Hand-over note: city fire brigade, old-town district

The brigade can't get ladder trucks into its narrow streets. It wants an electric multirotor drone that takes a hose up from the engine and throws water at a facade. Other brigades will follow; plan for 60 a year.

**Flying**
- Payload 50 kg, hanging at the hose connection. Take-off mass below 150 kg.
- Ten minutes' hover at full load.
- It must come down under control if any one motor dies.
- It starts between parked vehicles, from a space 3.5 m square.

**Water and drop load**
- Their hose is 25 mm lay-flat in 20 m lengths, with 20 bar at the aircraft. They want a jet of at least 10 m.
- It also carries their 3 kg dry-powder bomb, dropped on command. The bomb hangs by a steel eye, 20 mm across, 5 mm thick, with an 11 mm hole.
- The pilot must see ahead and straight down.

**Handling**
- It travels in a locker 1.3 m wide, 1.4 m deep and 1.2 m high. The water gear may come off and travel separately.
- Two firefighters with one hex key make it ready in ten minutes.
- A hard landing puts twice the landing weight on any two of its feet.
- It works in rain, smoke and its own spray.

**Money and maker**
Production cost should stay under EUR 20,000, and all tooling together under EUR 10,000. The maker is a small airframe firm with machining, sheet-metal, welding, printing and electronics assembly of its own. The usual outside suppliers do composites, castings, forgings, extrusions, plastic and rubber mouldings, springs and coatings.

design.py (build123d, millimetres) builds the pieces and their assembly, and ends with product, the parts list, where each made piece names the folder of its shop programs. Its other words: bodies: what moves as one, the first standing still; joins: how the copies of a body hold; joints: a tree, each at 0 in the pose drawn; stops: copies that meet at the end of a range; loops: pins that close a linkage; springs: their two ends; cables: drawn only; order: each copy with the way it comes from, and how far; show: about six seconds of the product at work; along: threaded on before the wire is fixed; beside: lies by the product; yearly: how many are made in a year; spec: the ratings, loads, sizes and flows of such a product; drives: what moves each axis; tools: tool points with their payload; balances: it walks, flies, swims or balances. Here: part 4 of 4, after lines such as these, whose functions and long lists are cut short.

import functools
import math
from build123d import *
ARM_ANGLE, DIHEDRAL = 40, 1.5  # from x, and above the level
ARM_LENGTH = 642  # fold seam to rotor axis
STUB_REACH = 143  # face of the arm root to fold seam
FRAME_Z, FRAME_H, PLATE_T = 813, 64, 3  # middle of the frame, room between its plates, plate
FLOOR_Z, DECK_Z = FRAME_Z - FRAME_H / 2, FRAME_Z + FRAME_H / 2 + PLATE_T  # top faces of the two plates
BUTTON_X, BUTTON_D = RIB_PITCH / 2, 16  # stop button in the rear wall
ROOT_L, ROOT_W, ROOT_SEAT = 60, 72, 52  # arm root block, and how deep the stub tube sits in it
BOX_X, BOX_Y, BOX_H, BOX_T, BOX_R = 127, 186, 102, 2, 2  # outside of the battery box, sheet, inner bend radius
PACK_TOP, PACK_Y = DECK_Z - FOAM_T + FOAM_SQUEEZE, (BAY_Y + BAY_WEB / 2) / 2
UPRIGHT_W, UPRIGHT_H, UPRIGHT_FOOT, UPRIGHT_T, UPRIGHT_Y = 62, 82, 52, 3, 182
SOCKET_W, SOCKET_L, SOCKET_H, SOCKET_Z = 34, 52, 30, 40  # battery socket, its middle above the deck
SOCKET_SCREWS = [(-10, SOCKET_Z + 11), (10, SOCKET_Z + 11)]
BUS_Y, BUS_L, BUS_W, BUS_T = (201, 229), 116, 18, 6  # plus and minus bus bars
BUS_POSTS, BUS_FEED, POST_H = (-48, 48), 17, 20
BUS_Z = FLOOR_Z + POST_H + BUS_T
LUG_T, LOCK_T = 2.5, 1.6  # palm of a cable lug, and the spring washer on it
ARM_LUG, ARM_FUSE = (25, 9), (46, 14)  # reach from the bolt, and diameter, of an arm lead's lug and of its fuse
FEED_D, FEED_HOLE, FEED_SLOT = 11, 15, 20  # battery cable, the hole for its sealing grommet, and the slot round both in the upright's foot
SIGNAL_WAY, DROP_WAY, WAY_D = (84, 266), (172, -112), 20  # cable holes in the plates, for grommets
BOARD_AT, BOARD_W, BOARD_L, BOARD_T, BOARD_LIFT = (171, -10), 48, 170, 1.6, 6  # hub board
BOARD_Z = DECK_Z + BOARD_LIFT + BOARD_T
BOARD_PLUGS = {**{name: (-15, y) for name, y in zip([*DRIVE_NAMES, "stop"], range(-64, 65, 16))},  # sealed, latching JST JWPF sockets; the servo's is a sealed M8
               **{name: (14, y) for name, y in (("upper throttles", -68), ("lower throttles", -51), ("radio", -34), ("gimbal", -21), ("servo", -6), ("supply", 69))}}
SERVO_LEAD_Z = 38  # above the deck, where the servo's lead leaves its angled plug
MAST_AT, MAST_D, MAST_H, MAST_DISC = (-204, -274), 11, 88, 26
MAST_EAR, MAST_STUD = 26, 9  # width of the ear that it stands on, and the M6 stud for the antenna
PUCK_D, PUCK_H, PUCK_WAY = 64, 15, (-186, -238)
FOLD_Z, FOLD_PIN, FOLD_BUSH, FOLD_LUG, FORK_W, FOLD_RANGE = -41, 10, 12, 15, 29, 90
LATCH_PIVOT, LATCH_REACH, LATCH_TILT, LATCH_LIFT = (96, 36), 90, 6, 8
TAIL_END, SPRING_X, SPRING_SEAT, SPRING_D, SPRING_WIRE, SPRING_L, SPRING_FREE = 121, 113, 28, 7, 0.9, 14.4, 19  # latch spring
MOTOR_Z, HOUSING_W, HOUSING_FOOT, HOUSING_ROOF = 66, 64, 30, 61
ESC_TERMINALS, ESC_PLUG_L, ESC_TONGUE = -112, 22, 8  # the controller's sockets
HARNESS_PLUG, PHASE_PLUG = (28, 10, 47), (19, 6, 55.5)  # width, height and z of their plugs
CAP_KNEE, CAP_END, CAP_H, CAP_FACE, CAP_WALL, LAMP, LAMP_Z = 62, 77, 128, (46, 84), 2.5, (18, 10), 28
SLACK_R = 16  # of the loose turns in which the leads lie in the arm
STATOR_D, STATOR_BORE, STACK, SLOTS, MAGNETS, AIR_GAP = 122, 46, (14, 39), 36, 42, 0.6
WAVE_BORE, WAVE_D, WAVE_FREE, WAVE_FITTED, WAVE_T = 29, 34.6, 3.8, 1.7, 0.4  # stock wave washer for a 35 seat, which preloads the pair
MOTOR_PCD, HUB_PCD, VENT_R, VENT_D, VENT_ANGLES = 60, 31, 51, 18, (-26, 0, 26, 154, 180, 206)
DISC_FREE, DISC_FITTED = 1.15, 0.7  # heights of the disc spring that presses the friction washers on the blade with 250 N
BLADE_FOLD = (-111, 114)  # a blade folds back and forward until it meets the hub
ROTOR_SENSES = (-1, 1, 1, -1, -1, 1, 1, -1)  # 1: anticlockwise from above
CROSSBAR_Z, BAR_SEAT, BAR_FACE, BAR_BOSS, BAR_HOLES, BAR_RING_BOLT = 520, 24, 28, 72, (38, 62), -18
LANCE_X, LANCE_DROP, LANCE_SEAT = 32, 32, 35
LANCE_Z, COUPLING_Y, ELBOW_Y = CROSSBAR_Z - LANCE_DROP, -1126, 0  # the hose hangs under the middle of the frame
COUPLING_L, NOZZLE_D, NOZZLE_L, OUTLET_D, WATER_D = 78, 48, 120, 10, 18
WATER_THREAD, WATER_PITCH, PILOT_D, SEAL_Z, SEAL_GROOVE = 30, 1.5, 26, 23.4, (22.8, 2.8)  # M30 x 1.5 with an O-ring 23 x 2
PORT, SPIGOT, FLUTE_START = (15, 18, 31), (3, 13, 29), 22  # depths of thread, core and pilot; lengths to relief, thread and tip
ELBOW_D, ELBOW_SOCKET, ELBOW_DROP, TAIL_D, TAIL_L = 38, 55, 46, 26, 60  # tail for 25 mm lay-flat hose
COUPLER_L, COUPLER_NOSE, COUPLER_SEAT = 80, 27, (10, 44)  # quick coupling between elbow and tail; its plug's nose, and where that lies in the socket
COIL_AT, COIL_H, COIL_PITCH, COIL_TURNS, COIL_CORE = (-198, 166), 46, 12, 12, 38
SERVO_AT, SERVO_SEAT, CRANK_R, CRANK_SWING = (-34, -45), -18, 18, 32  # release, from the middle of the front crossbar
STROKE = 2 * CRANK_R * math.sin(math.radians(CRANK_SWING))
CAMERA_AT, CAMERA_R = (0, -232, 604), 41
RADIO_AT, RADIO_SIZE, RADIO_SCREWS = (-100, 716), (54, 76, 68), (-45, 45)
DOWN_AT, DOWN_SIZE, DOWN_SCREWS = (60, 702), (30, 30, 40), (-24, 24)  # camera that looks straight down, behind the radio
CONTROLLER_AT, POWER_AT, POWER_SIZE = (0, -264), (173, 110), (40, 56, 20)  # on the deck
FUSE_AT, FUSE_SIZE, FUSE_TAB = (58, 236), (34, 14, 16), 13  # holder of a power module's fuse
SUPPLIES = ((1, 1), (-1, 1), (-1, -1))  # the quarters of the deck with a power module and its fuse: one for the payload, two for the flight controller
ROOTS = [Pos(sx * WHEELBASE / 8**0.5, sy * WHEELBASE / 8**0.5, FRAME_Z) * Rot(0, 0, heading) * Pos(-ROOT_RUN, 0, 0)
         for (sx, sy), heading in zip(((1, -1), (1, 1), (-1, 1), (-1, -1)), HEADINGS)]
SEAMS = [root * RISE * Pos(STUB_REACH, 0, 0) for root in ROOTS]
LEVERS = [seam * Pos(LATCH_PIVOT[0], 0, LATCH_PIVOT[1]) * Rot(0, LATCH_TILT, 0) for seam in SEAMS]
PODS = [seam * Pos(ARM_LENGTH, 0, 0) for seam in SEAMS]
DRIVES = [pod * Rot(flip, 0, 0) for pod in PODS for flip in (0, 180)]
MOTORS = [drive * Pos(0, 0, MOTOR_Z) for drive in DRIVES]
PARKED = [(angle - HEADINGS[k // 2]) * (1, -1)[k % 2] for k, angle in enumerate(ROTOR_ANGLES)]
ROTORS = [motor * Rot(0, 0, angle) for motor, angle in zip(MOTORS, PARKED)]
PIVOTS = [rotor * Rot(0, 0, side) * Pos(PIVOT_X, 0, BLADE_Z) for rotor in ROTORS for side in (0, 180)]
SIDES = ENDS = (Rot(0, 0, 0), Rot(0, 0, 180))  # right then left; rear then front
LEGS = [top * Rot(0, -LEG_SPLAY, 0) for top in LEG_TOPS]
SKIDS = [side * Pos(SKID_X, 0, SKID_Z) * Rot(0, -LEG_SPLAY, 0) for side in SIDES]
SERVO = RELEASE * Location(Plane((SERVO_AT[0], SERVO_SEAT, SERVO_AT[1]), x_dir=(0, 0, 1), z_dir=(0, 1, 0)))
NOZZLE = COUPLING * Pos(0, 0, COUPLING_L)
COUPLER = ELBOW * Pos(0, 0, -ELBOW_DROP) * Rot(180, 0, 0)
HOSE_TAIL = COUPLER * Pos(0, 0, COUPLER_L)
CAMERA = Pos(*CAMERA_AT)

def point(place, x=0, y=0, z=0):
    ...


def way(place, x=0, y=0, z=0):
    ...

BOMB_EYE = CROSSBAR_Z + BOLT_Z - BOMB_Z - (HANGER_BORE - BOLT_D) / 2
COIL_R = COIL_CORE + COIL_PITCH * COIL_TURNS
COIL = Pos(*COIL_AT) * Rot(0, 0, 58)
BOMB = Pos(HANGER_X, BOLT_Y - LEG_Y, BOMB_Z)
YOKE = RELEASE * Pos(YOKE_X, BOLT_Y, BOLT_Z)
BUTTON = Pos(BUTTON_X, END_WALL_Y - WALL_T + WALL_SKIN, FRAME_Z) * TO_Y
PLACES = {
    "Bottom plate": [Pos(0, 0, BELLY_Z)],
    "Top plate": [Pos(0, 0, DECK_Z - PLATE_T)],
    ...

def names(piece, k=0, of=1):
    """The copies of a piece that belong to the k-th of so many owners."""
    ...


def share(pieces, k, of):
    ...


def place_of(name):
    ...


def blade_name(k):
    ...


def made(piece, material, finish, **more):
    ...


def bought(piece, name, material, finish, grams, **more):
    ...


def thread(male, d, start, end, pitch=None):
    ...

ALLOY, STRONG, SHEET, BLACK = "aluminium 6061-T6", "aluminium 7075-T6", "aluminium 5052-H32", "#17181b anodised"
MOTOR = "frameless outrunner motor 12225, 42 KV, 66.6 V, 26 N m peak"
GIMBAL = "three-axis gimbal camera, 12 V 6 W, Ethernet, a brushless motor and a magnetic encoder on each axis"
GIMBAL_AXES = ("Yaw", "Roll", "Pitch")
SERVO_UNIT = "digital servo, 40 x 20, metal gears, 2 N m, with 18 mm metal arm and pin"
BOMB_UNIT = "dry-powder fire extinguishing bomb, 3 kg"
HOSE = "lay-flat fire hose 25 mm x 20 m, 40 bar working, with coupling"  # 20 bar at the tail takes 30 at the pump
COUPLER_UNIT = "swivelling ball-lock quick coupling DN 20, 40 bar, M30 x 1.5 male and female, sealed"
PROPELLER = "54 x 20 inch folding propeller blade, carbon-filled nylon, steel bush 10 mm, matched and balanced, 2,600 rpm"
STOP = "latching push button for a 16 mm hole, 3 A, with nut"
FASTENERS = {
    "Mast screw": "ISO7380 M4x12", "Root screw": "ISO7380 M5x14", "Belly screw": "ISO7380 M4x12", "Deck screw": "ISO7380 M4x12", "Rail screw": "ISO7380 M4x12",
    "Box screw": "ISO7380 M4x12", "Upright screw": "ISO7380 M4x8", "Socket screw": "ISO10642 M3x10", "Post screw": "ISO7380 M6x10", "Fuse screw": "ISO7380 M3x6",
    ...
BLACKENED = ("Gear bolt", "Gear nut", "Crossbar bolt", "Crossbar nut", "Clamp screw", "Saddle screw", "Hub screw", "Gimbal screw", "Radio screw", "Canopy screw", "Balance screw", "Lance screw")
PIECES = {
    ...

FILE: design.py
    **made("Hinge pin", "alloy steel 42CrMo4", "nickel"),
    **made("Release bolt", "stainless steel 303", "stainless steel"),
    **made("Latch spring", "stainless steel 304", "stainless steel"),
    **made("Bus shield", "PC V0", "clear"),
    **{piece: {"bought": "CLINCH M4", "material": "steel", "finish": "zinc steel"} for piece in ("Deck nut", "Box nut", "Rail nut")},
    **{piece: {"bought": size, "material": "stainless steel A2", "finish": "blackened steel" if piece in BLACKENED else "stainless steel"} for piece, size in FASTENERS.items()},
    **{piece: {"bought": "BEARING 6003", "finish": "stainless steel"} for piece in ("Bearing outer ring", "Bearing inner ring")},
    "O-ring": {"bought": "ORING 23x2", "material": "rubber EPDM", "finish": "black rubber"},
    **bought("Stator", MOTOR, "electrical steel and copper", "copper", 900),
    **bought("Magnet ring", MOTOR, "steel and neodymium", "#c8cacc paint", 480),
    **bought("Blade CCW", f"{PROPELLER}, anticlockwise", "carbon-filled PA66", "#4a5464 plastic", 315),
    **bought("Blade CW", f"{PROPELLER}, clockwise", "carbon-filled PA66", "#4a5464 plastic", 315),

    **bought("Speed controller", "sensorless FOC speed controller board, coated against water, 18S 66.6 V, 120 A, protected 12 V 0.2 A lamp output, "
             "isolated PWM input, and an isolated stop input that cuts it when grounded", "FR4 and aluminium", "green plastic", 170),
    **bought("Harness plug", "sealed plug, 2 power and 5 signal poles, keyed, latching, 100 V 120 A", "PA6-GF30", "black plastic", 16),
    **bought("Phase plug", "sealed motor plug, 3 poles, keyed, latching, 100 V 120 A peak", "PA6-GF30", "black plastic", 8),
    **bought("Wave washer", f"bearing preload wave washer {WAVE_BORE} x {WAVE_D} x {WAVE_T}, {WAVE_FREE} high when free, 60 N at {WAVE_FITTED}", "spring steel", "bright steel", 0.9, flexible=True),
    **bought("Hinge washer", "large washer ISO 7093 M6, 18 x 1.6", "stainless steel A2", "stainless steel", 2.8),
    **bought("Tube buffer", "flat rubber ring 50 x 53 x 8", "rubber EPDM", "black rubber", 2.2),
    **bought("Bar foam", "self-adhesive closed-cell EPDM foam strip 6 x 20 x 200", "foam", "black rubber", 4),
    **bought("Feed grommet", "sealing grommet, 15 mm hole, 11 mm cable, 3 mm plate", "rubber EPDM", "black rubber", 1),
    **bought("Coupler socket", COUPLER_UNIT, "aluminium", BLACK, 160, threads=[thread(True, WATER_THREAD, (0, 0, -SPIGOT[0]), (0, 0, -SPIGOT[1]), WATER_PITCH)]),
    **bought("Coupler plug", COUPLER_UNIT, "stainless steel 316", "stainless steel", 235, threads=[thread(False, WATER_THREAD, (0, 0, COUPLER_L), (0, 0, COUPLER_L - PORT[0]), WATER_PITCH)]),
    **bought("Pod lamp", "LED navigation lamp, 12 V 1 W, sealed", "PC", "white plastic", 5),
    **bought("Grommet", "quick-fit open grommet, 20 mm hole, 16 mm bore, 3 mm plate", "rubber EPDM", "black rubber", 1.6),
    **bought("Wire sleeve", "collared cable sleeve 16 x 18 x 12", "silicone", "black rubber", 0.9),
    **bought("Shaft shim", "shim ring DIN 988 17 x 24 x 1", "steel", "steel", 1.8),
    **bought("Shaft circlip", "shaft circlip DIN 471 17 x 1, groove 16.2 x 1.1", "spring steel", "blackened steel", 0.8, flexible=True),
    **bought("Blade pivot", "shoulder screw 10 x 20, M8, ISO 7379, 12.9", "alloy steel 12.9", "blackened steel", 26.6, threads=[thread(True, 8, (0, 0, -2.8), (0, 0, -13))]),
    **bought("Blade washer", "nylon friction washer 10.2 x 32 x 1", "PA6", "#202020 plastic", 0.8),
    **bought("Blade spring", f"stainless disc spring 20 x 10.2 x 0.5, series C, {DISC_FREE} high when free, 254 N", "stainless spring steel 301", "stainless steel", 0.9, flexible=True),
    **bought("Terminal washer", "spring lock washer M6, DIN 127 B, 6.1 x 11.8 x 1.6", "spring steel", "zinc steel", 0.8),
    **bought("Thumb washer", "spring lock washer M4, DIN 127 B, 4.1 x 7.6 x 0.9", "spring steel", "zinc steel", 0.2),
    **bought("Hinge bush", "wrapped composite bush 10 x 12 x 15", "steel with bronze and PTFE lining", "tin-plated steel", 3.9),
    **bought("Thumb screw", "knurled thumb screw DIN 464 M4x12", "steel", "blackened steel", 8, threads=[thread(True, 4, (0, 0, 0), (0, 0, -12))]),
    **bought("Battery", "lithium smart battery pack 18S 66.6 V 34 Ah, with BMS protection, thermistor and 500 A fuse", "PC", "#121214 plastic", 11000),
    **bought("Battery socket", "anti-spark battery socket, 2 poles, keyed, screw terminals, 100 V 500 A peak", "PA6-GF30", "black plastic", 110,
             threads=[thread(False, 3, (x, UPRIGHT_T, z), (x, UPRIGHT_T + 8, z)) for x, z in SOCKET_SCREWS]),
    **bought("Battery plug", "anti-spark battery plug, 2 poles, keyed, latching, 100 V 500 A peak", "PA6-GF30", "black plastic", 55),
    **bought("Bus post", "standoff insulator 16 x 20, M6 both ends", "bakelite", "#9a2a1c plastic", 10, threads=[thread(False, 6, (0, 0, 0), (0, 0, 8)), thread(False, 6, (0, 0, POST_H), (0, 0, POST_H - 8))]),
    **bought("Arm lug", "insulated tube cable lug 10 mm2, M6", "copper", "tin", 8),
    **bought("Arm fuse", "bolt-on in-line fuse 125 A, 100 V DC, insulated, M6 palm and 10 mm2 crimp barrel", "copper and ceramic", "#b01818 plastic", 22),
    **bought("Feed lug", "right-angle tube cable lug 35 mm2, M6", "copper", "tin", 16),
    **bought("Board spacer", "hexagon standoff M3 x 6, male and female", "brass", "brass", 1.3, threads=[thread(True, 3, (0, 0, 0), (0, 0, -6)), thread(False, 3, (0, 0, BOARD_LIFT), (0, 0, 1))]),
    **bought("Flight controller", "flight controller, three IMUs and barometer, two 5 V inputs, each with a pin that reads the pack voltage, 3 W, 14 PWM outputs, on damping tape", "aluminium", "#30343a paint", 90),
    **bought("Power module", "DC power module, 40 to 90 V in, 12 V 5 A out, fused", "aluminium", "#30343a paint", 70),
    **bought("Flight supply", "DC power module, 40 to 90 V in, 5.2 V 3 A out, with a 1:31 voltage sense output, potted", "aluminium", "#30343a paint", 55),
    **bought("Supply fuse", "fuse holder with blade fuse 5 A, 80 V DC", "PA6", "black plastic", 9),
    **bought("Radio", "radio and video link air unit for two pictures, 12 V 10 W, a serial port and two Ethernet ports, one of which feeds a camera with 12 V 2 W, with aerials", "aluminium", BLACK, 220),
    **bought("Down camera", "small sealed Ethernet camera, 12 V 2 W through its lead, with two ears for M4", "aluminium", BLACK, 80),
    **bought("Satellite antenna", "GNSS antenna with compass, 5 V, 64 mm", "ABS", "#dfe3ea plastic", 45, threads=[thread(False, 6, (0, 0, 0), (0, 0, MAST_STUD + 2))]),
    **bought("Stop button", STOP, "stainless steel", "stainless steel", 16, threads=[thread(True, BUTTON_D, (0, 0, 0), (0, 0, -15), 1)]),
    **bought("Button nut", STOP, "brass", "nickel", 2.4, threads=[thread(False, BUTTON_D, (0, 0, 0), (0, 0, 3), 1)]),
    **bought("Gimbal mount", GIMBAL, "aluminium", BLACK, 30),
    **bought("Gimbal base", GIMBAL, "aluminium", "#c4c6c8 paint", 70),
    **bought("Gimbal arm", GIMBAL, "aluminium", "#c4c6c8 paint", 85),
    **bought("Gimbal yoke", GIMBAL, "aluminium", "#c4c6c8 paint", 65),
    **{k: v for axis in GIMBAL_AXES for k, v in bought(f"{axis} stator", GIMBAL, "electrical steel and copper", "copper", 18).items()},
    **{k: v for axis in GIMBAL_AXES for k, v in bought(f"{axis} rotor", GIMBAL, "steel and neodymium", "blackened steel", 16).items()},
    **bought("Camera head", GIMBAL, "aluminium", "#c4c6c8 paint", 170),
    **bought("Camera window", GIMBAL, "glass", "#0c0c10 plastic", 10),
    **bought("Camera vent", GIMBAL, "ABS", "#0c0c10 plastic", 1),
    **bought("Release servo", SERVO_UNIT, "aluminium", "#2446c0 paint", 59),
    **bought("Servo arm", SERVO_UNIT, "aluminium", "aluminium", 4),
    **bought("Bomb shell", BOMB_UNIT, "PP", "#e0262e plastic", 2600, prop=True),
    **bought("Bomb base", BOMB_UNIT, "PP", "#5a6068 plastic", 300, prop=True),
    **bought("Bomb fuze", BOMB_UNIT, "aluminium", "#4a4e55 paint", 70, prop=True),
    **bought("Bomb hanger", BOMB_UNIT, "steel", "zinc steel", 30, prop=True),
    **bought("Hose coil", HOSE, "fabric", "#eceef2 plastic", 2800),
    **bought("Hose coupling", HOSE, "aluminium", "aluminium", 90),
    **bought("Hose end", HOSE, "fabric", "#eceef2 plastic", 9),
    **bought("Tag", "inspection tag, 46 x 68", "PP", "white plastic", 1.4, flexible=True),
    **bought("Tag tie", "cable tie 2.5 x 160, nylon, 80 N", "PA6", "black plastic", 0.45, flexible=True),
    **bought("Hose clamp", "heavy-duty bolt hose clamp 27 to 29, 18 wide, 40 bar", "stainless steel", "stainless steel", 40),
}

ON_ARM = ("Hinge socket", "Hinge bush", "Lever pin", "Latch spring", "Arm tube", "Pod saddle", "Saddle screw", "Drive housing", "Housing screw", "Speed controller", "Controller lid", "Lid screw",
          "Tube buffer", "Pod dowel", "Harness plug", "Phase plug", "Pod cap", "Cap screw", "Pod lamp", "Motor base", "Motor screw", "Wire sleeve", "Stator", "Wave washer", "Bearing outer ring")
ON_ROTOR = ("Bearing inner ring", "Bearing spacer", "Motor shaft", "Shaft shim", "Shaft circlip", "Motor bell", "Balance screw", "Magnet ring", "Propeller hub", "Propeller strap", "Hub screw",
            "Blade pivot", "Blade washer", "Blade spring")
ARMS = [f"arm {k + 1}" for k in range(4)]
SPINS = [f"{('upper', 'lower')[k % 2]} rotor {k // 2 + 1}" for k in range(8)]
SENSES = [sense * (1, -1)[k % 2] for k, sense in enumerate(ROTOR_SENSES)]  # about each motor's own z
BODIES = {
    "frame": [],
    **{arm: share(ON_ARM, k, 4) + share(("Pinch screw", "Sleeve bolt", "Sleeve nut"), 4 + k, 8) for k, arm in enumerate(ARMS)},
    **{f"latch {k + 1}": names("Latch lever", k, 4) for k in range(4)},
    **{spin: share(ON_ROTOR, k, 8) for k, spin in enumerate(SPINS)},
    **{f"blade {k + 1}": [blade_name(k)] for k in range(16)},
    "camera yaw": ["Yaw rotor-1", "Gimbal arm-1", "Roll stator-1"], "camera roll": ["Roll rotor-1", "Gimbal yoke-1", "Pitch stator-1"],
    "camera pitch": ["Pitch rotor-1", "Camera head-1", "Camera window-1", "Camera vent-1"],
    "crank": ["Servo arm-1"], "bolt": ["Release bolt-1", "Release yoke-1", "Yoke screw-1"],
    "hose": ["Coupler plug-1", "O-ring-3", "Hose tail-1", "Hose end-1", *names("Hose clamp")],
    "bomb": ["Bomb shell-1", "Bomb base-1", "Bomb fuze-1", "Bomb hanger-1"],
}


def pairs(a, b, how):
    """Joins every copy of a to the copy of b that owns it."""
    return [[name, f"{b}-{n * len(PLACES[b]) // len(PLACES[a]) + 1}", how] for n, name in enumerate(names(a))]


JOINS = [
    *pairs("Stator", "Motor base", "glue"), *pairs("Magnet ring", "Motor bell", "glue"), *pairs("Motor shaft", "Motor bell", "press"),
    *pairs("Bearing outer ring", "Motor base", "press")[::2], *pairs("Bearing inner ring", "Motor shaft", "press"),
    *pairs("Speed controller", "Drive housing", "glue"), *pairs("Wire sleeve", "Drive housing", "glue"), *pairs("Pod lamp", "Pod cap", "glue"), *pairs("Pod saddle", "Arm tube", "clamp"),
    *pairs("Hinge bush", "Hinge socket", "press"), *pairs("Catch pin", "Hinge root", "press"), *pairs("Lever pin", "Hinge socket", "press"),
    *pairs("Pod dowel", "Pod saddle", "press"), *pairs("Seat pin", "Release body", "press"), *pairs("Tube buffer", "Arm tube", "glue"), *pairs("Bar foam", "Battery bar", "glue"),
    *pairs("Stub tube", "Arm root", "glue"), *pairs("Hinge root", "Stub tube", "clamp"), *pairs("Hinge socket", "Arm tube", "clamp"),
    *pairs("Skid foot", "Skid", "glue"), *pairs("Lance clamp", "Crossbar", "clamp"), *[[f"{piece}-{n}", held, "clamp"] for piece in ("Lance clamp", "Lance cap") for n, held in ((1, "Lance-1"), (2, "Lance spar-1"))],
    ["Release body-1", "Crossbar-1", "clamp"],
    *pairs("Nozzle tip", "Nozzle", "glue"), *pairs("Nozzle coupling", "Lance", "glue"), *pairs("Inlet elbow", "Lance", "glue"), *pairs("Lance spar", "Inlet elbow", "glue"), *pairs("Hose clamp", "Hose end", "clamp"), *pairs("Battery pad", "Battery box", "glue"),
    *pairs("Deck nut", "Top plate", "press"), *pairs("Box nut", "Battery box", "press"), *pairs("Rail nut", "Canopy rail", "press"),
    *pairs("Tag tie", "Leg", "tie")[:1], *pairs("Tag tie", "Tag", "tie"),
    *pairs("Hose end", "Hose tail", "press"),  # the hose is pushed on by hand, and its two clamps squeeze it on the tail
    *pairs("Battery plug", "Battery socket", "press"), *pairs("Harness plug", "Speed controller", "press"), *pairs("Phase plug", "Speed controller", "press"),  # pushed in by hand and latched
    *pairs("Flight controller", "Top plate", "glue"), *pairs("Power module", "Top plate", "glue"), *pairs("Flight supply", "Top plate", "glue"),  # on double-sided foam tape
]


def hinge(name, on, moves, place, axis=(0, 0, 1), **more):
    return {"name": name, "type": "hinge", "on": on, "moves": moves, "at": point(place), "axis": way(place, *axis), **more}


def stowed(arm):
    """Before an arm folds, its latch is lifted and its four blades are laid back along the tube."""
    pose = {f"latch {arm + 1}": LATCH_LIFT}
    for k in (2 * arm, 2 * arm + 1):
        turn = (90 - PARKED[k] + 90) % 180 - 90
        pose[SPINS[k]] = turn * SENSES[k]
        first = 1 if (PARKED[k] + turn) % 360 < 180 else -1
        pose[f"blade {2 * k + 1}"], pose[f"blade {2 * k + 2}"] = 90 * first, -90 * first
    return pose


JOINTS = [
    *[hinge(f"fold {k + 1}", "frame", arm, SEAMS[k] * Pos(0, 0, FOLD_Z), (0, 1, 0), range=[0, FOLD_RANGE], after=stowed(k), holds_by=[f"Latch lever-{k + 1}", f"Catch pin-{k + 1}"]) for k, arm in enumerate(ARMS)],
    *[hinge(f"latch {k + 1}", arm, f"latch {k + 1}", LEVERS[k], (0, 1, 0), range=[0, LATCH_LIFT]) for k, arm in enumerate(ARMS)],
    *[hinge(spin, ARMS[k // 2], spin, MOTORS[k], (0, 0, SENSES[k])) for k, spin in enumerate(SPINS)],
    *[hinge(f"blade {k + 1}", SPINS[k // 2], f"blade {k + 1}", PIVOTS[k], range=sorted(a * SENSES[k // 2] for a in BLADE_FOLD), holds_by=[f"Blade washer-{2 * k + 2}", blade_name(k)]) for k in range(16)],
    hinge("camera yaw", "frame", "camera yaw", CAMERA, range=[-90, 90]),
    hinge("camera roll", "camera yaw", "camera roll", CAMERA, (0, 1, 0), range=[-30, 30]),
    hinge("camera pitch", "camera roll", "camera pitch", CAMERA, (1, 0, 0), range=[-25, 90]),
    hinge("release", "frame", "crank", SERVO, range=[0, 2 * CRANK_SWING]),
    {"name": "bolt", "type": "slide", "on": "frame", "moves": "bolt", "at": point(YOKE), "axis": [-1, 0, 0], "range": [0, STROKE]},
    hinge("swivel", "frame", "hose", COUPLER, holds_by="load"),  # the hose turns it as the aircraft yaws
    {"name": "drop", "type": "slide", "on": "frame", "moves": "bomb", "at": point(BOMB, z=BOMB_EYE), "axis": [0, 0, -1], "range": [0, 150], "after": {"release": 2 * CRANK_SWING}, "loose": True},
]


LEAD_Y, LEAD_Z, PLUG_BACK = 12.5, 48, ESC_TERMINALS + ESC_PLUG_L  # of the power leads in the tube, and at the controller


def cable(d, finish, corners):
    """A cable along straight runs between (body, point) corners, bent at a little over three diameters; it curves through a (body, point, direction)."""
    bodies, points = [c[0] for c in corners], [Vector(*c[1]) for c in corners]
    runs = [(b - a).normalized() for a, b in zip(points, points[1:])]
    through = [[bodies[0], points[0], runs[0]]]
    for (body, _, *given), corner, before, after in zip(corners[1:], points[1:], runs, runs[1:]):
        back = 3.02 * d * math.tan(math.radians(before.get_angle(after)) / 2)
        if given or back < 0.3:
            through.append([body, corner, Vector(*given[0]).normalized() if given else after])
        else:
            through += [[body, corner - before * back, before], [body, corner + after * back, after]]
    through.append([bodies[-1], points[-1], runs[-1]])
    kept = [t for t, last in zip(through, [None, *through]) if not last or (t[1] - last[1]).length > 1]
    return {"d": d, "finish": finish, "through": [[body, [round(v, 2) for v in p], [round(v, 4) for v in run]] for body, p, run in kept]}


def on_frame(*points):
    return [("frame", p) for p in points]


def slack_turns(k, y, z):
    """Three loose turns inside the k-th arm's tube, which give up 65 mm; a lead needs 45 when the arm folds."""
    start, end, step, grow = 110, ARM_LENGTH - 20, 40, SLACK_R / math.hypot(y, z)
    spokes = [complex(y, z) * grow * 1j**n for n in range(1, 12)]
    coil = [(point(SEAMS[k], (start + end) / 2 + (n - 5) * step, s.real, s.imag), way(SEAMS[k], step / (math.pi / 2), -s.imag, s.real)) for n, s in enumerate(spokes)]
    return [(ARMS[k], *spot) for spot in ((point(SEAMS[k], start, y, z), way(SEAMS[k], 1)), *coil, (point(SEAMS[k], end, y, z), way(SEAMS[k], 1)))]


def across_fold(k, y, z):
    return [("frame", point(SEAMS[k], -70, y, z)), slack_turns(k, y, z)[0]]


def along_arm(k, y, z, plug_y, turn):
    """From inside the frame through drive k's arm, round in the pod's cap and back to its harness plug; y and z in the arm's coordinates, the rest in the drive's."""
    seam, pod, arm = SEAMS[k // 2], PODS[k // 2], ARMS[k // 2]
    return [("frame", point(seam, -STUB_REACH - ROOT_L + 2, y, z)), *across_fold(k // 2, y, z), *slack_turns(k // 2, y, z)[1:], (arm, point(pod, turn, y, z)),
            (arm, point(DRIVES[k], turn, plug_y, LEAD_Z)), (arm, point(DRIVES[k], PLUG_BACK, plug_y, LEAD_Z))]


def power_lead(k, pole):
    """Pole 0 is plus, from its fuse on the bus bar nearer the bay."""
    root, up, (reach, d) = ROOTS[k // 2], (1, -1)[k % 2], (ARM_FUSE, ARM_LUG)[pole]
    y = LEAD_Y * (1, -1)[pole] * (1, -1)[k // 2 % 2]
    sx, sy = (math.copysign(1, v) for v in point(root)[:2])
    x0, y0, _ = point(root, 0, y)
    bar, z = BUS_Y[pole], BUS_Z + LUG_T + up * d / 2
    knee = abs(x0) - (abs(y0) - bar) / math.tan(math.radians(ARM_ANGLE))
    return cable(6.5, ("red rubber", "black rubber")[pole], on_frame((sx * (BUS_POSTS[1] + reach), sy * bar, z), (sx * knee, sy * bar, z)) + along_arm(k, y, 9 * up, 0.4 * y * up, 62))


def to_board(plug, end, lane=0):
    """From the front (-1) or the rear (1) of the deck to a socket of the hub board."""
    x, y = BOARD_AT[0] + BOARD_PLUGS[plug][0], BOARD_AT[1] + BOARD_PLUGS[plug][1]
    return on_frame((143 + lane, end * 150, DECK_Z + 10), (146 + lane, end * 96, DECK_Z + 32), (x, y, DECK_Z + 32), (x, y, BOARD_Z))


def signal_lead(k):
    root, up = ROOTS[k // 2], (1, -1)[k % 2]
    sx, sy = (math.copysign(1, v) for v in point(root)[:2])
    x, y, z = SIGNAL_WAY[0] + 3 * sx, sy * SIGNAL_WAY[1] + 3 * up, FRAME_Z + 19
    inside = [point(root, -ROOT_L - 10, 0, 10 * up - 2), point(root, -ROOT_L - 30, 0, 19 + 2 * up)] + [(u, sy * 246, z + 2 * up) for u in (-80, 60) if sx < 0]
    corners = to_board(f"{ARMS[k // 2]} {('upper', 'lower')[k % 2]}", sy, 2 * sx + up)[::-1] + on_frame((x, y, DECK_Z + 10), (x, y, z + 2 * up), *inside[::-1])
    return cable(3, "grey rubber", corners + along_arm(k, 0, 10 * up, -11, 50))


def dropped(plug, dx, dy, rise=30):
    """From a socket of the hub board up and across to above the hole that leads down through both plates."""
    x, y = BOARD_AT[0] + BOARD_PLUGS[plug][0], BOARD_AT[1] + BOARD_PLUGS[plug][1]
    return on_frame((x, y, BOARD_Z), (x, y, DECK_Z + rise), (DROP_WAY[0] + dx, DROP_WAY[1] + dy, DECK_Z + rise))


def supply_leads(sx, sy):
    """From a battery socket through the fuse to the power module of one quarter, and back."""
    (x, y), half, low, end = FUSE_AT, FUSE_SIZE[0] / 2, DECK_Z + 10, POWER_AT[1] + POWER_SIZE[1] / 2
    runs = (("red", (SOCKET_W / 2, 226, SOCKET_MID - 8), (26, 228, SOCKET_MID - 8), (30, y, low), (x - half, y, low)),
            ("red", (x + half, y, low), (POWER_AT[0] + 2, y, low), (POWER_AT[0] + 2, end, low)),
            ("black", (SOCKET_W / 2, 220, SOCKET_MID - 8), (POWER_AT[0] - 2, 220, low), (POWER_AT[0] - 2, end, low)))
    return [cable(2.5, f"{colour} rubber", on_frame(*[(sx * u, sy * v, w) for u, v, w in corners])) for colour, *corners in runs]


def controller_port(side, y, out):
    """From that far out into a socket of the flight controller."""
    return on_frame(*[(CONTROLLER_AT[0] + side * x, CONTROLLER_AT[1] + y, DECK_Z + 9) for x in (out, 32)])


SOCKET_MID = DECK_Z + SOCKET_Z
CAMERA_TOP = CAMERA_AT[2] + 115

# Rails and what hangs on them:
#   66.6 V, 220 A in hover at full load and 912 A peak: two packs in parallel, each by a 500 A fuse, 35 mm2 leads, plug and anti-spark socket to the bus bars of its end; a 25 mm2 pair links the sockets.
#     Each of the 8 speed controllers takes a 10 mm2 pair (114 A peak) from its own 125 A fuse and lug, through its arm to its harness plug, and drives its motor by a phase plug and three 6 mm2 wires.
#     The motors have no brake or encoder.
#   12 V, 0.2 A, in each pod: the lamp output of its upper controller, by two poles of the harness plug, to the pod lamp.
#   5.2 V, 3 A, twice: a flight supply on each battery socket, behind a 5 A fuse, to its own input of the flight controller. They feed only that and its satellite antenna.
#     A third core in each supply's lead brings the pack voltage to the flight controller, which warns the pilot at 63 V and descends at 61 V.
#   12 V, 5 A, for the payload: power module, behind a 5 A fuse on the rear socket, to the hub board, which has a fuse each for gimbal, radio and the servo's regulator.
#   5 V, 5 A: made on the hub board for the release servo alone (3.3 A in stall).
#   Signals: a three-core lead (throttle, stop, ground) from the hub board to each speed controller, each with its own PWM output of the flight controller; the upper and the lower four
#     come by separate leads. The controllers' inputs are isolated, so that no motor current returns by a signal ground.
#     Video and the gimbal's commands go by Ethernet between gimbal and radio; the radio has a serial line to the flight controller.
#     The down camera sends its picture to the radio's second Ethernet port, which also gives it 12 V.
#   The pilot arms and cuts the motors from the transmitter. The stop button is pressed before anyone handles the blades: it grounds the stop input of all eight controllers, which cuts the drives.
#     Each input has its own diode, so that a lost plug stops no motor and a chafed arm lead only its own.
CABLES = [
    *[power_lead(k, pole) for k in range(8) for pole in (0, 1)],
    *[cable(8, "black fabric", across_fold(k, y, z)) for k in range(4) for y in (-LEAD_Y, LEAD_Y) for z in (-9, 9)],  # braided sleeves over the fold and its cross bolts
    *[signal_lead(k) for k in range(8)],
    *[cable(5, "black rubber", [(ARMS[k // 2], point(drive, *p)) for p in ((PLUG_BACK, y, PHASE_PLUG[2]), (2 - VENT_R, y, PHASE_PLUG[2]), (2 - VENT_R, y, MOTOR_Z + STACK[0] - 4.5))])
      for k, drive in enumerate(DRIVES) for y in (-5.1, 0, 5.1)],
    *[cable(2.5, "black rubber", [(arm, point(pod, *p)) for p in ((PLUG_BACK, 11, LEAD_Z), (42, 11, LEAD_Z), (52, 2, 40), (58, 0, LAMP_Z), (CAP_END - 8, 0, LAMP_Z))]) for arm, pod in zip(ARMS, PODS)],
    *[cable(FEED_D, "black rubber", on_frame(*[point(end, *p) for p in ((-100, y, PACK_TOP), (-100, y, SOCKET_MID - 3), (x, y, SOCKET_MID - 3), (x, UPRIGHT_Y - 18, SOCKET_MID - 3))]))
      for end in ENDS for x, y in ((-6, 124), (6, 112))],  # a pack's leads come from its corner, and swing aside as the plug is drawn
    *[cable(FEED_D, finish, on_frame(point(end, 0, y, SOCKET_MID - SOCKET_H / 2), point(end, 0, y, BUS_Z + 20))) for end in ENDS for y, finish in zip(BUS_Y, ("red rubber", "black rubber"))],
    *[cable(10, finish, on_frame(*[(s * x, y, z) for x, y, z in ((SOCKET_W / 2, -205, SOCKET_MID), (132, -205, DECK_Z + 20), (132, 205, DECK_Z + 20), (SOCKET_W / 2, 205, SOCKET_MID))]))
      for s, finish in ((1, "red rubber"), (-1, "black rubber"))],
    *[lead for quarter in SUPPLIES for lead in supply_leads(*quarter)],
    cable(4, "black rubber", on_frame(*[(x, y, DECK_Z + z) for x, y, z in ((-160, POWER_AT[1] - POWER_SIZE[1] / 2, 5), (-160, 60, 5), (-146, 20, 5), (-146, -190, 5))]) + controller_port(-1, 0, 100)),
    cable(4, "black rubber", on_frame(*[(x, y, DECK_Z + z) for x, y, z in ((POWER_SIZE[0] / 2 - POWER_AT[0], -95, 12), (-139, -95, 12), (-139, -185, 5))]) + controller_port(-1, 12, 95)),
    cable(4, "black rubber", dropped("supply", 0, 0)[:2] + on_frame((POWER_AT[0], POWER_AT[1] - 10, DECK_Z + 34), (POWER_AT[0], POWER_AT[1] - 10, DECK_Z + POWER_SIZE[2]))),
    *[cable(4, "black rubber", controller_port(1, y, 50)[::-1] + on_frame((72, CONTROLLER_AT[1] + y, DECK_Z + 17), (108 - y / 2, CONTROLLER_AT[1] + y, DECK_Z + 17)) + to_board(plug, -1, 12 - y / 2))
      for plug, y in (("upper throttles", 0), ("lower throttles", 12))],
    cable(3, "black rubber", on_frame((MAST_AT[0] + 12, MAST_AT[1] + 24, DECK_Z + MAST_H), (*PUCK_WAY, DECK_Z + 50), (*PUCK_WAY, DECK_Z + 6)) + controller_port(-1, -12, 100)),
    cable(3, "black rubber", on_frame(point(BUTTON, z=-33), point(BUTTON, z=-47), (66, 244, FRAME_Z + 12), (SIGNAL_WAY[0], SIGNAL_WAY[1] - 5.5, FRAME_Z + 12), (SIGNAL_WAY[0], SIGNAL_WAY[1] - 5.5, DECK_Z + 10))
          + to_board("stop", 1, 6)),
    cable(4, "black rubber", on_frame(point(CAMERA, 26, 0, 80), point(CAMERA, 40, 0, 80), (52, -BOX_Y - 3, 700), (150, -BOX_Y - 3, RADIO_AT[1]), (150, RADIO_AT[0] - RADIO_SIZE[1] / 2, RADIO_AT[1]))),  # Ethernet
    cable(4, "black rubber", on_frame(*[(BOX_X + DOWN_SIZE[0] / 2, y, DOWN_AT[1] + 10) for y in (DOWN_AT[0] - DOWN_SIZE[1] / 2, RADIO_AT[0] + RADIO_SIZE[1] / 2)])),  # from the down camera
    cable(3, "black rubber", dropped("radio", 0, 4) + on_frame((DROP_WAY[0], DROP_WAY[1] + 4, RADIO_AT[1] + RADIO_SIZE[2] / 2))),
    cable(3, "black rubber", dropped("gimbal", -3, -2) + on_frame((DROP_WAY[0] - 3, DROP_WAY[1] - 2, 764), (146, -135, 764), (146, -BOX_Y - 4, 764), (0, -BOX_Y - 4, 764), (0, -BOX_Y - 2, CAMERA_TOP))),
    cable(3, "black rubber", dropped("servo", 3, -2, SERVO_LEAD_Z) + on_frame((DROP_WAY[0] + 3, DROP_WAY[1] - 2, 764), (194, -128, 758), (214, -146, 704), (270, -148, 548), (230, -150, CROSSBAR_Z),
                                                              (-52, -150, CROSSBAR_Z), (-52, -160, CROSSBAR_Z + 20), (-48, -204, CROSSBAR_Z + 14),
                                                              (SERVO_AT[0], -208, CROSSBAR_Z - 15), (SERVO_AT[0], -208, CROSSBAR_Z + SERVO_AT[1] + 10.1))),
    cable(28, "#eceef2 plastic", [("hose", point(HOSE_TAIL, z=74))] + on_frame((LANCE_X, ELBOW_Y, COIL_H + 14), (COIL_AT[0] + COIL_CORE, COIL_AT[1] + 10, COIL_H + 14))),  # the hose, on its way up
    cable(2, "white fabric", on_frame(*[point(COIL, x, 6, z) for x, z in ((-COIL_CORE - 10, 1), (-COIL_CORE - 10, COIL_H + 3), (-COIL_R - 13, COIL_H + 3), (-COIL_R - 13, 1))])),  # string round the coil
]


def put(copies_, along=(0, 0, 1), travel=60, frame=None):
    """Steps that bring copies in along a direction: their own, or that of a frame. Those that come the same way share a step."""
    steps = {}
    for name in copies_:
        steps.setdefault(tuple(round(v, 6) + 0 for v in way(frame or place_of(name), *along)), []).append(name)
    return [{"put": together, "from": direction, "travel": travel} for direction, together in steps.items()]


def group(name, steps, frame, along, travel):
    return [{"group": name, "steps": steps}, {"put": [f"@{name}"], "from": way(frame, *along), "travel": travel}]


def one_by_one(copies_, travel):
    return [step for name in copies_ for step in put([name], travel=travel)]


def start(name):
    return [{"put": [name]}]


WORLD, UP, DOWN, OUT, IN = Location(), (0, 0, 1), (0, 0, -1), (1, 0, 0), (-1, 0, 0)


def drive_steps(k):
    def own(piece):
        return names(piece, k, 8)

    low, high = ([f"Bearing {r} ring-{2 * k + n}" for r in ("outer", "inner")] for n in (1, 2))
    # The floating bearing is pressed on the shaft by its inner ring, and the fixed one last, by both rings at once; the rotor is balanced before it goes in.
    rotor = (start(*own("Motor bell")) + put(own("Motor shaft"), UP, 70) + put(own("Magnet ring"), DOWN, 60) + put(own("Shaft shim"), DOWN, 60) + put(high, DOWN, 60) + put(own("Bearing spacer"), DOWN, 60)
             + put(own("Balance screw"), UP, 15))
    motor = (start(*own("Motor base")) + put(own("Stator")) + put(own("Wave washer"), UP, 20) + group(f"rotor {k + 1}", rotor, MOTORS[k], UP, 60) + put(low, DOWN, 20) + put(own("Shaft circlip"), DOWN, 10))
    drive = (start(*own("Drive housing")) + group(f"motor {k + 1}", motor, MOTORS[k], UP, 20) + put(own("Motor screw")) + put(own("Wire sleeve"), DOWN, 50) + put(own("Speed controller"), DOWN, 40)
             + put(own("Phase plug"), OUT, 160) + put(own("Harness plug"), OUT, 160) + put(own("Controller lid"), DOWN, 20) + put(own("Lid screw")))
    return group(f"drive {k + 1}", drive, DRIVES[k], UP, 30) + put(own("Housing screw"))


def saddle_steps(k):
    return group(f"saddle {k + 1}", start(f"Pod saddle-{k + 1}") + put([f"Pod dowel-{k + 1}"], UP, 30), DRIVES[k], UP, 40)


def propeller_steps(k):
    def own(piece):
        return names(piece, k, 8)

    washers = own("Blade washer")
    return (put(own("Propeller hub"), UP, 20) + put(washers[::2], UP, 30) + put([blade_name(2 * k), blade_name(2 * k + 1)], UP, 60, ROTORS[k]) + put(washers[1::2], UP, 20)
            + put(own("Blade spring"), UP, 20) + put(own("Propeller strap"), UP, 20) + put(own("Hub screw")) + put(own("Blade pivot")))


def arm_steps(k):
    def own(piece):
        return names(piece, k, 4)

    def sleeve(n):
        return put(names("Sleeve bolt", n, 8), UP, 70) + put(names("Sleeve nut", n, 8), UP, 15) + put(names("Pinch screw", n, 8), UP, 25)

    socket = start(*own("Hinge socket")) + put(own("Hinge bush"), UP, 25)
    return (put(own("Stub tube"), UP, 100) + put(own("Collar bolt"), UP, 75) + put(own("Collar nut"), UP, 15) + put(own("Hinge root"), OUT, 100) + sleeve(k) + put(own("Catch pin"), UP, 30)
            + group(f"socket {k + 1}", socket, SEAMS[k], OUT, 40) + put(own("Hinge pin"), UP, 45) + put(own("Hinge washer"), UP, 15) + put(own("Hinge nut"), UP, 15)
            + put(own("Latch spring"), UP, 25) + put(own("Latch lever"), UP, 25) + put(own("Lever pin"), UP, 30) + put(own("Arm tube"), UP, 100) + sleeve(4 + k)
            + put(own("Tube buffer"), UP, 180) + saddle_steps(2 * k) + saddle_steps(2 * k + 1) + put(own("Saddle screw"), UP, 25) + drive_steps(2 * k) + drive_steps(2 * k + 1)
            + put(own("Pod cap"), OUT, 60) + put(own("Cap screw")) + put(own("Pod lamp"), UP, 15))


def crossbar_steps(n):
    """The right leg goes in, the crossbar slides up it, and the left leg passes through the other clamp."""
    right, left = n + 1, 4 - n
    steps = start(f"Crossbar-{n + 1}") + put([f"Lance clamp-{n + 1}"], OUT, 260) + (group("release", start("Release body-1") + put(names("Seat pin"), DOWN, 30), WORLD, IN, 280) if n == 0 else [])
    steps += put([f"Crossbar clamp-{right}"], OUT, 60, WORLD) + put([f"Crossbar clamp-{left}"], IN, 60, WORLD) + put(names("Crossbar bolt", n, 2)) + put(names("Crossbar nut", n, 2), UP, 15)
    return put([f"Leg-{right}"], DOWN, 70) + group(f"crossbar {n + 1}", steps, LEGS[right - 1], DOWN, 560) + put([f"Leg-{left}"], DOWN, 320)


def skid_steps(n):
    tees = names("Skid tee", n, 2)
    steps = start(f"Skid-{n + 1}") + put(tees[:1], (0, -1, 0), 260) + put(tees[1:], (0, 1, 0), 260) + put(names("Gear bolt", 6 + n, 8)) + put(names("Gear nut", 6 + n, 8), UP, 15)
    return group(f"skid {n + 1}", steps + put(names("Skid foot", n, 2), UP, 70), SKIDS[n], DOWN, 60)


GIMBAL_COPIES = share([piece for piece, facts in PIECES.items() if facts.get("bought") == GIMBAL], 0, 1)
ORDER = [
    *start("Bottom plate-1"), *put(names("Grommet")[:1], UP, 10), *put(names("Leg socket"), DOWN, 40, WORLD), *put(names("Leg screw")), *put(names("Arm root")), *put(names("Root screw", 0, 2)),
    *put(names("Front wall") + names("Rear wall") + names("Side wall")), *put(names("Standoff")), *put(names("Belly screw")), *put(names("Stop button"), UP, 35), *put(names("Button nut"), UP, 40),
    # The arm leads are bolted on now; their plugs hang out of the arm roots, and each tube goes on over them.
    *put(names("Bus post")), *put(names("Post screw")), *put(names("Bus bar")),
    *[step for layer in (0, 1) for step in put([name for n in (layer, layer + 2) for name in share(("Arm fuse", "Arm lug"), n, 4)], UP, 60, WORLD)], *put(names("Feed lug")), *put(names("Terminal washer")),
    *put(names("Terminal bolt") + names("Feed bolt")), *put(names("Bus shield"), UP, 70, WORLD),
    *group("deck", start("Top plate-1") + put(names("Deck nut"), UP, 10) + put(names("Grommet")[1:] + names("Feed grommet"), UP, 10) + put(names("Antenna mast")) + put(names("Mast screw")), WORLD, UP, 60),
    *put(names("Root screw", 1, 2)), *put(names("Deck screw")),
    *[step for n in range(2) for step in group(f"rail {n + 1}", start(f"Canopy rail-{n + 1}") + put(names("Rail nut", n, 2), UP, 10), WORLD, UP, 60)], *put(names("Rail screw")),
    *group("box", start("Battery box-1") + put(names("Box nut"), UP, 10) + put(names("Pack guide"), UP, 20) + put(names("Guide screw"), UP, 15), WORLD, DOWN, 60),
    *put(names("Box screw")), *put(names("Battery pad"), UP, 200), *put(names("Radio") + names("Down camera"), UP, 20), *put(names("Radio screw"), UP, 10),
    *crossbar_steps(0), *crossbar_steps(1), *skid_steps(0), *skid_steps(1), *put(names("Gear bolt")[:12]), *one_by_one(names("Gear nut")[:12], 15),
    *[step for k in range(4) for step in arm_steps(k)],
    *put(names("Socket upright")), *put(names("Upright screw")), *put(names("Battery socket")), *put(names("Socket screw"), UP, 15),
    *put(names("Board spacer")), *put(names("Hub board")), *put(names("Board screw")), *put(names("Flight controller") + names("Power module") + names("Flight supply") + names("Supply fuse")), *put(names("Fuse screw")),

    *put(names("Canopy"), UP, 100), *put(names("Canopy screw")), *put(names("Satellite antenna")),
    *put(["Release servo-1", "Servo arm-1"], (0, 1, 0), 60, WORLD), *put(names("Servo screw"), UP, 15), *put(names("Release yoke"), (0, 1, 0), 30),
    *group("lance", start("Lance-1") + put(names("Nozzle coupling"), UP, 45) + put(names("Inlet elbow"), (0, 1, 0), 45) + put(names("Lance spar"), UP, 45), WORLD, DOWN, 120), *put(names("Lance cap"), DOWN, 80), *put(names("Lance screw"), UP, 80),
    *one_by_one(names("Clamp screw"), 70), *put(names("Release guard"), UP, 30), *put(names("Guard screw"), UP, 15),
    *group("nozzle", start("Nozzle-1") + put(names("Nozzle tip"), DOWN, 150) + put(["O-ring-1"], DOWN, 15), NOZZLE, UP, 40),
    *group("coupler", [{"put": ["Coupler socket-1", "Coupler plug-1"]}] + put(["O-ring-2"], DOWN, 15), COUPLER, UP, 40),
    *group("tail", start("Hose tail-1") + put(["O-ring-3"], DOWN, 15), HOSE_TAIL, UP, 40),
    *group("gimbal", [{"put": GIMBAL_COPIES}], WORLD, (0, -1, 0), 100), *put(names("Gimbal screw"), UP, 15),
    *[step for k in range(8) for step in propeller_steps(k)],
    *put(names("Battery"), UP, 260), *group("bar", start("Battery bar-1") + put(names("Bar foam"), DOWN, 20), WORLD, UP, 100),
    *put(names("Thumb washer"), UP, 100), *put(names("Thumb screw"), UP, 100), *put(names("Battery plug"), (0, -1, 0), 30),
    *put(names("Hose end"), UP, 50), *put(names("Hose clamp"), UP, 60), *put(["Hose coil-1", "Hose coupling-1"], (0, 1, 0), 600, WORLD), *put(names("Tag"), UP, 20),
    {"put": names("Tag tie"), "in_place": "tied"},
    *put(BODIES["bomb"], DOWN, 60), *put(names("Release bolt"), DOWN, 80), *put(names("Yoke screw"), UP, 40),
]


def spun(turns):
    return {spin: 360 * turns for spin in SPINS}


product = {
    "name": "Hose-fed coaxial X8 firefighting drone",
    "yearly": 60,
    "pieces": PIECES,
    "bodies": BODIES,
    "joins": JOINS,
    "joints": JOINTS,
    "stops": [stop for k in range(1, 5) for stop in (
        {"joint": f"fold {k}", "at": 0, "between": [f"Hinge socket-{k}", f"Hinge root-{k}"]}, {"joint": f"fold {k}", "at": FOLD_RANGE, "between": [f"Hinge socket-{k}", f"Hinge root-{k}"]},
        {"joint": f"latch {k}", "at": 0, "between": [f"Latch lever-{k}", f"Hinge socket-{k}"]}, {"joint": f"latch {k}", "at": LATCH_LIFT, "between": [f"Latch lever-{k}", f"Hinge socket-{k}"]})],
    "loops": [{"between": ["bolt", "crank"], "type": "slot", "at": point(PLACES["Servo arm"][0], -CRANK_R, 0, 21), "axis": [0, 1, 0], "along": [0, 0, 1]}],
    "springs": [{"copy": f"Latch spring-{k + 1}", "from": [arm, point(SEAMS[k], SPRING_X, 0, SPRING_SEAT)], "to": [f"latch {k + 1}", point(SEAMS[k], SPRING_X, 0, SPRING_SEAT + SPRING_L)]} for k, arm in enumerate(ARMS)],
    "drives": [
        *[{"joint": spin, "by": [f"Stator-{k + 1}", f"Magnet ring-{k + 1}"], "rated": 13, "peak": 26, "speed": 14400} for k, spin in enumerate(SPINS)],
        {"joint": "camera yaw", "by": ["Yaw stator-1", "Yaw rotor-1"], "rated": 0.08, "peak": 0.15, "speed": 90},
        {"joint": "camera roll", "by": ["Roll stator-1", "Roll rotor-1"], "rated": 0.05, "peak": 0.1, "speed": 90},
        {"joint": "camera pitch", "by": ["Pitch stator-1", "Pitch rotor-1"], "rated": 0.05, "peak": 0.1, "speed": 90},
        {"joint": "release", "by": ["Release servo-1", "Servo arm-1"], "rated": 0.7, "peak": 2, "speed": 375},
    ],
    "tools": [{"on": "Hose tail-1", "at": point(HOSE_TAIL, z=TAIL_L), "payload_kg": 50}],
    "balances": True,
    "cables": CABLES,
    "order": ORDER,
    "beside": ["Hose coil-1", "Hose coupling-1"],
    "show": [
        {"move": spun(1), "seconds": 1.2},
        {"move": {**spun(4), "camera yaw": 50, "camera roll": 15}, "seconds": 1.2, "steady": True},
        {"move": {**spun(7), "camera yaw": 0, "camera roll": 0, "camera pitch": 65}, "seconds": 1.2, "steady": True},
        {"move": {**spun(9), "release": 2 * CRANK_SWING}, "seconds": 0.8, "steady": True},
        {"move": {**spun(10), "drop": 150}, "seconds": 0.5, "steady": True},
        {"move": {**spun(11), "camera pitch": 0}, "seconds": 1},
        {"move": {joint: angle + 360 * 11 * (joint in SPINS) for k in range(4) for joint, angle in stowed(k).items()}, "seconds": 1.2},
        {"move": {f"fold {k + 1}": FOLD_RANGE for k in range(4)}, "seconds": 1.6},
    ],
    "spec": {
        "grams": 73000,
        "volts": 66.6,
        "loads": [
            {"on": "Drive housing-1", "newtons": 650, "way": UP, "at": point(MOTORS[0])},  # full thrust of a pair of rotors; the four arms are alike
            {"on": "Nozzle-1", "newtons": 315, "way": [0, 1, 0], "at": point(NOZZLE, z=NOZZLE_L)},
            {"on": "Hose tail-1", "newtons": 490, "way": DOWN, "at": point(HOSE_TAIL, z=TAIL_L)},
            {"in": "Lance-1", "bar": 20},
        ],
        "flows": [{"of": "water", "bar": 20, "in": point(HOSE_TAIL, z=TAIL_L - 3), "out": point(NOZZLE, z=NOZZLE_L - 3), "bore": OUTLET_D}],
    },
}
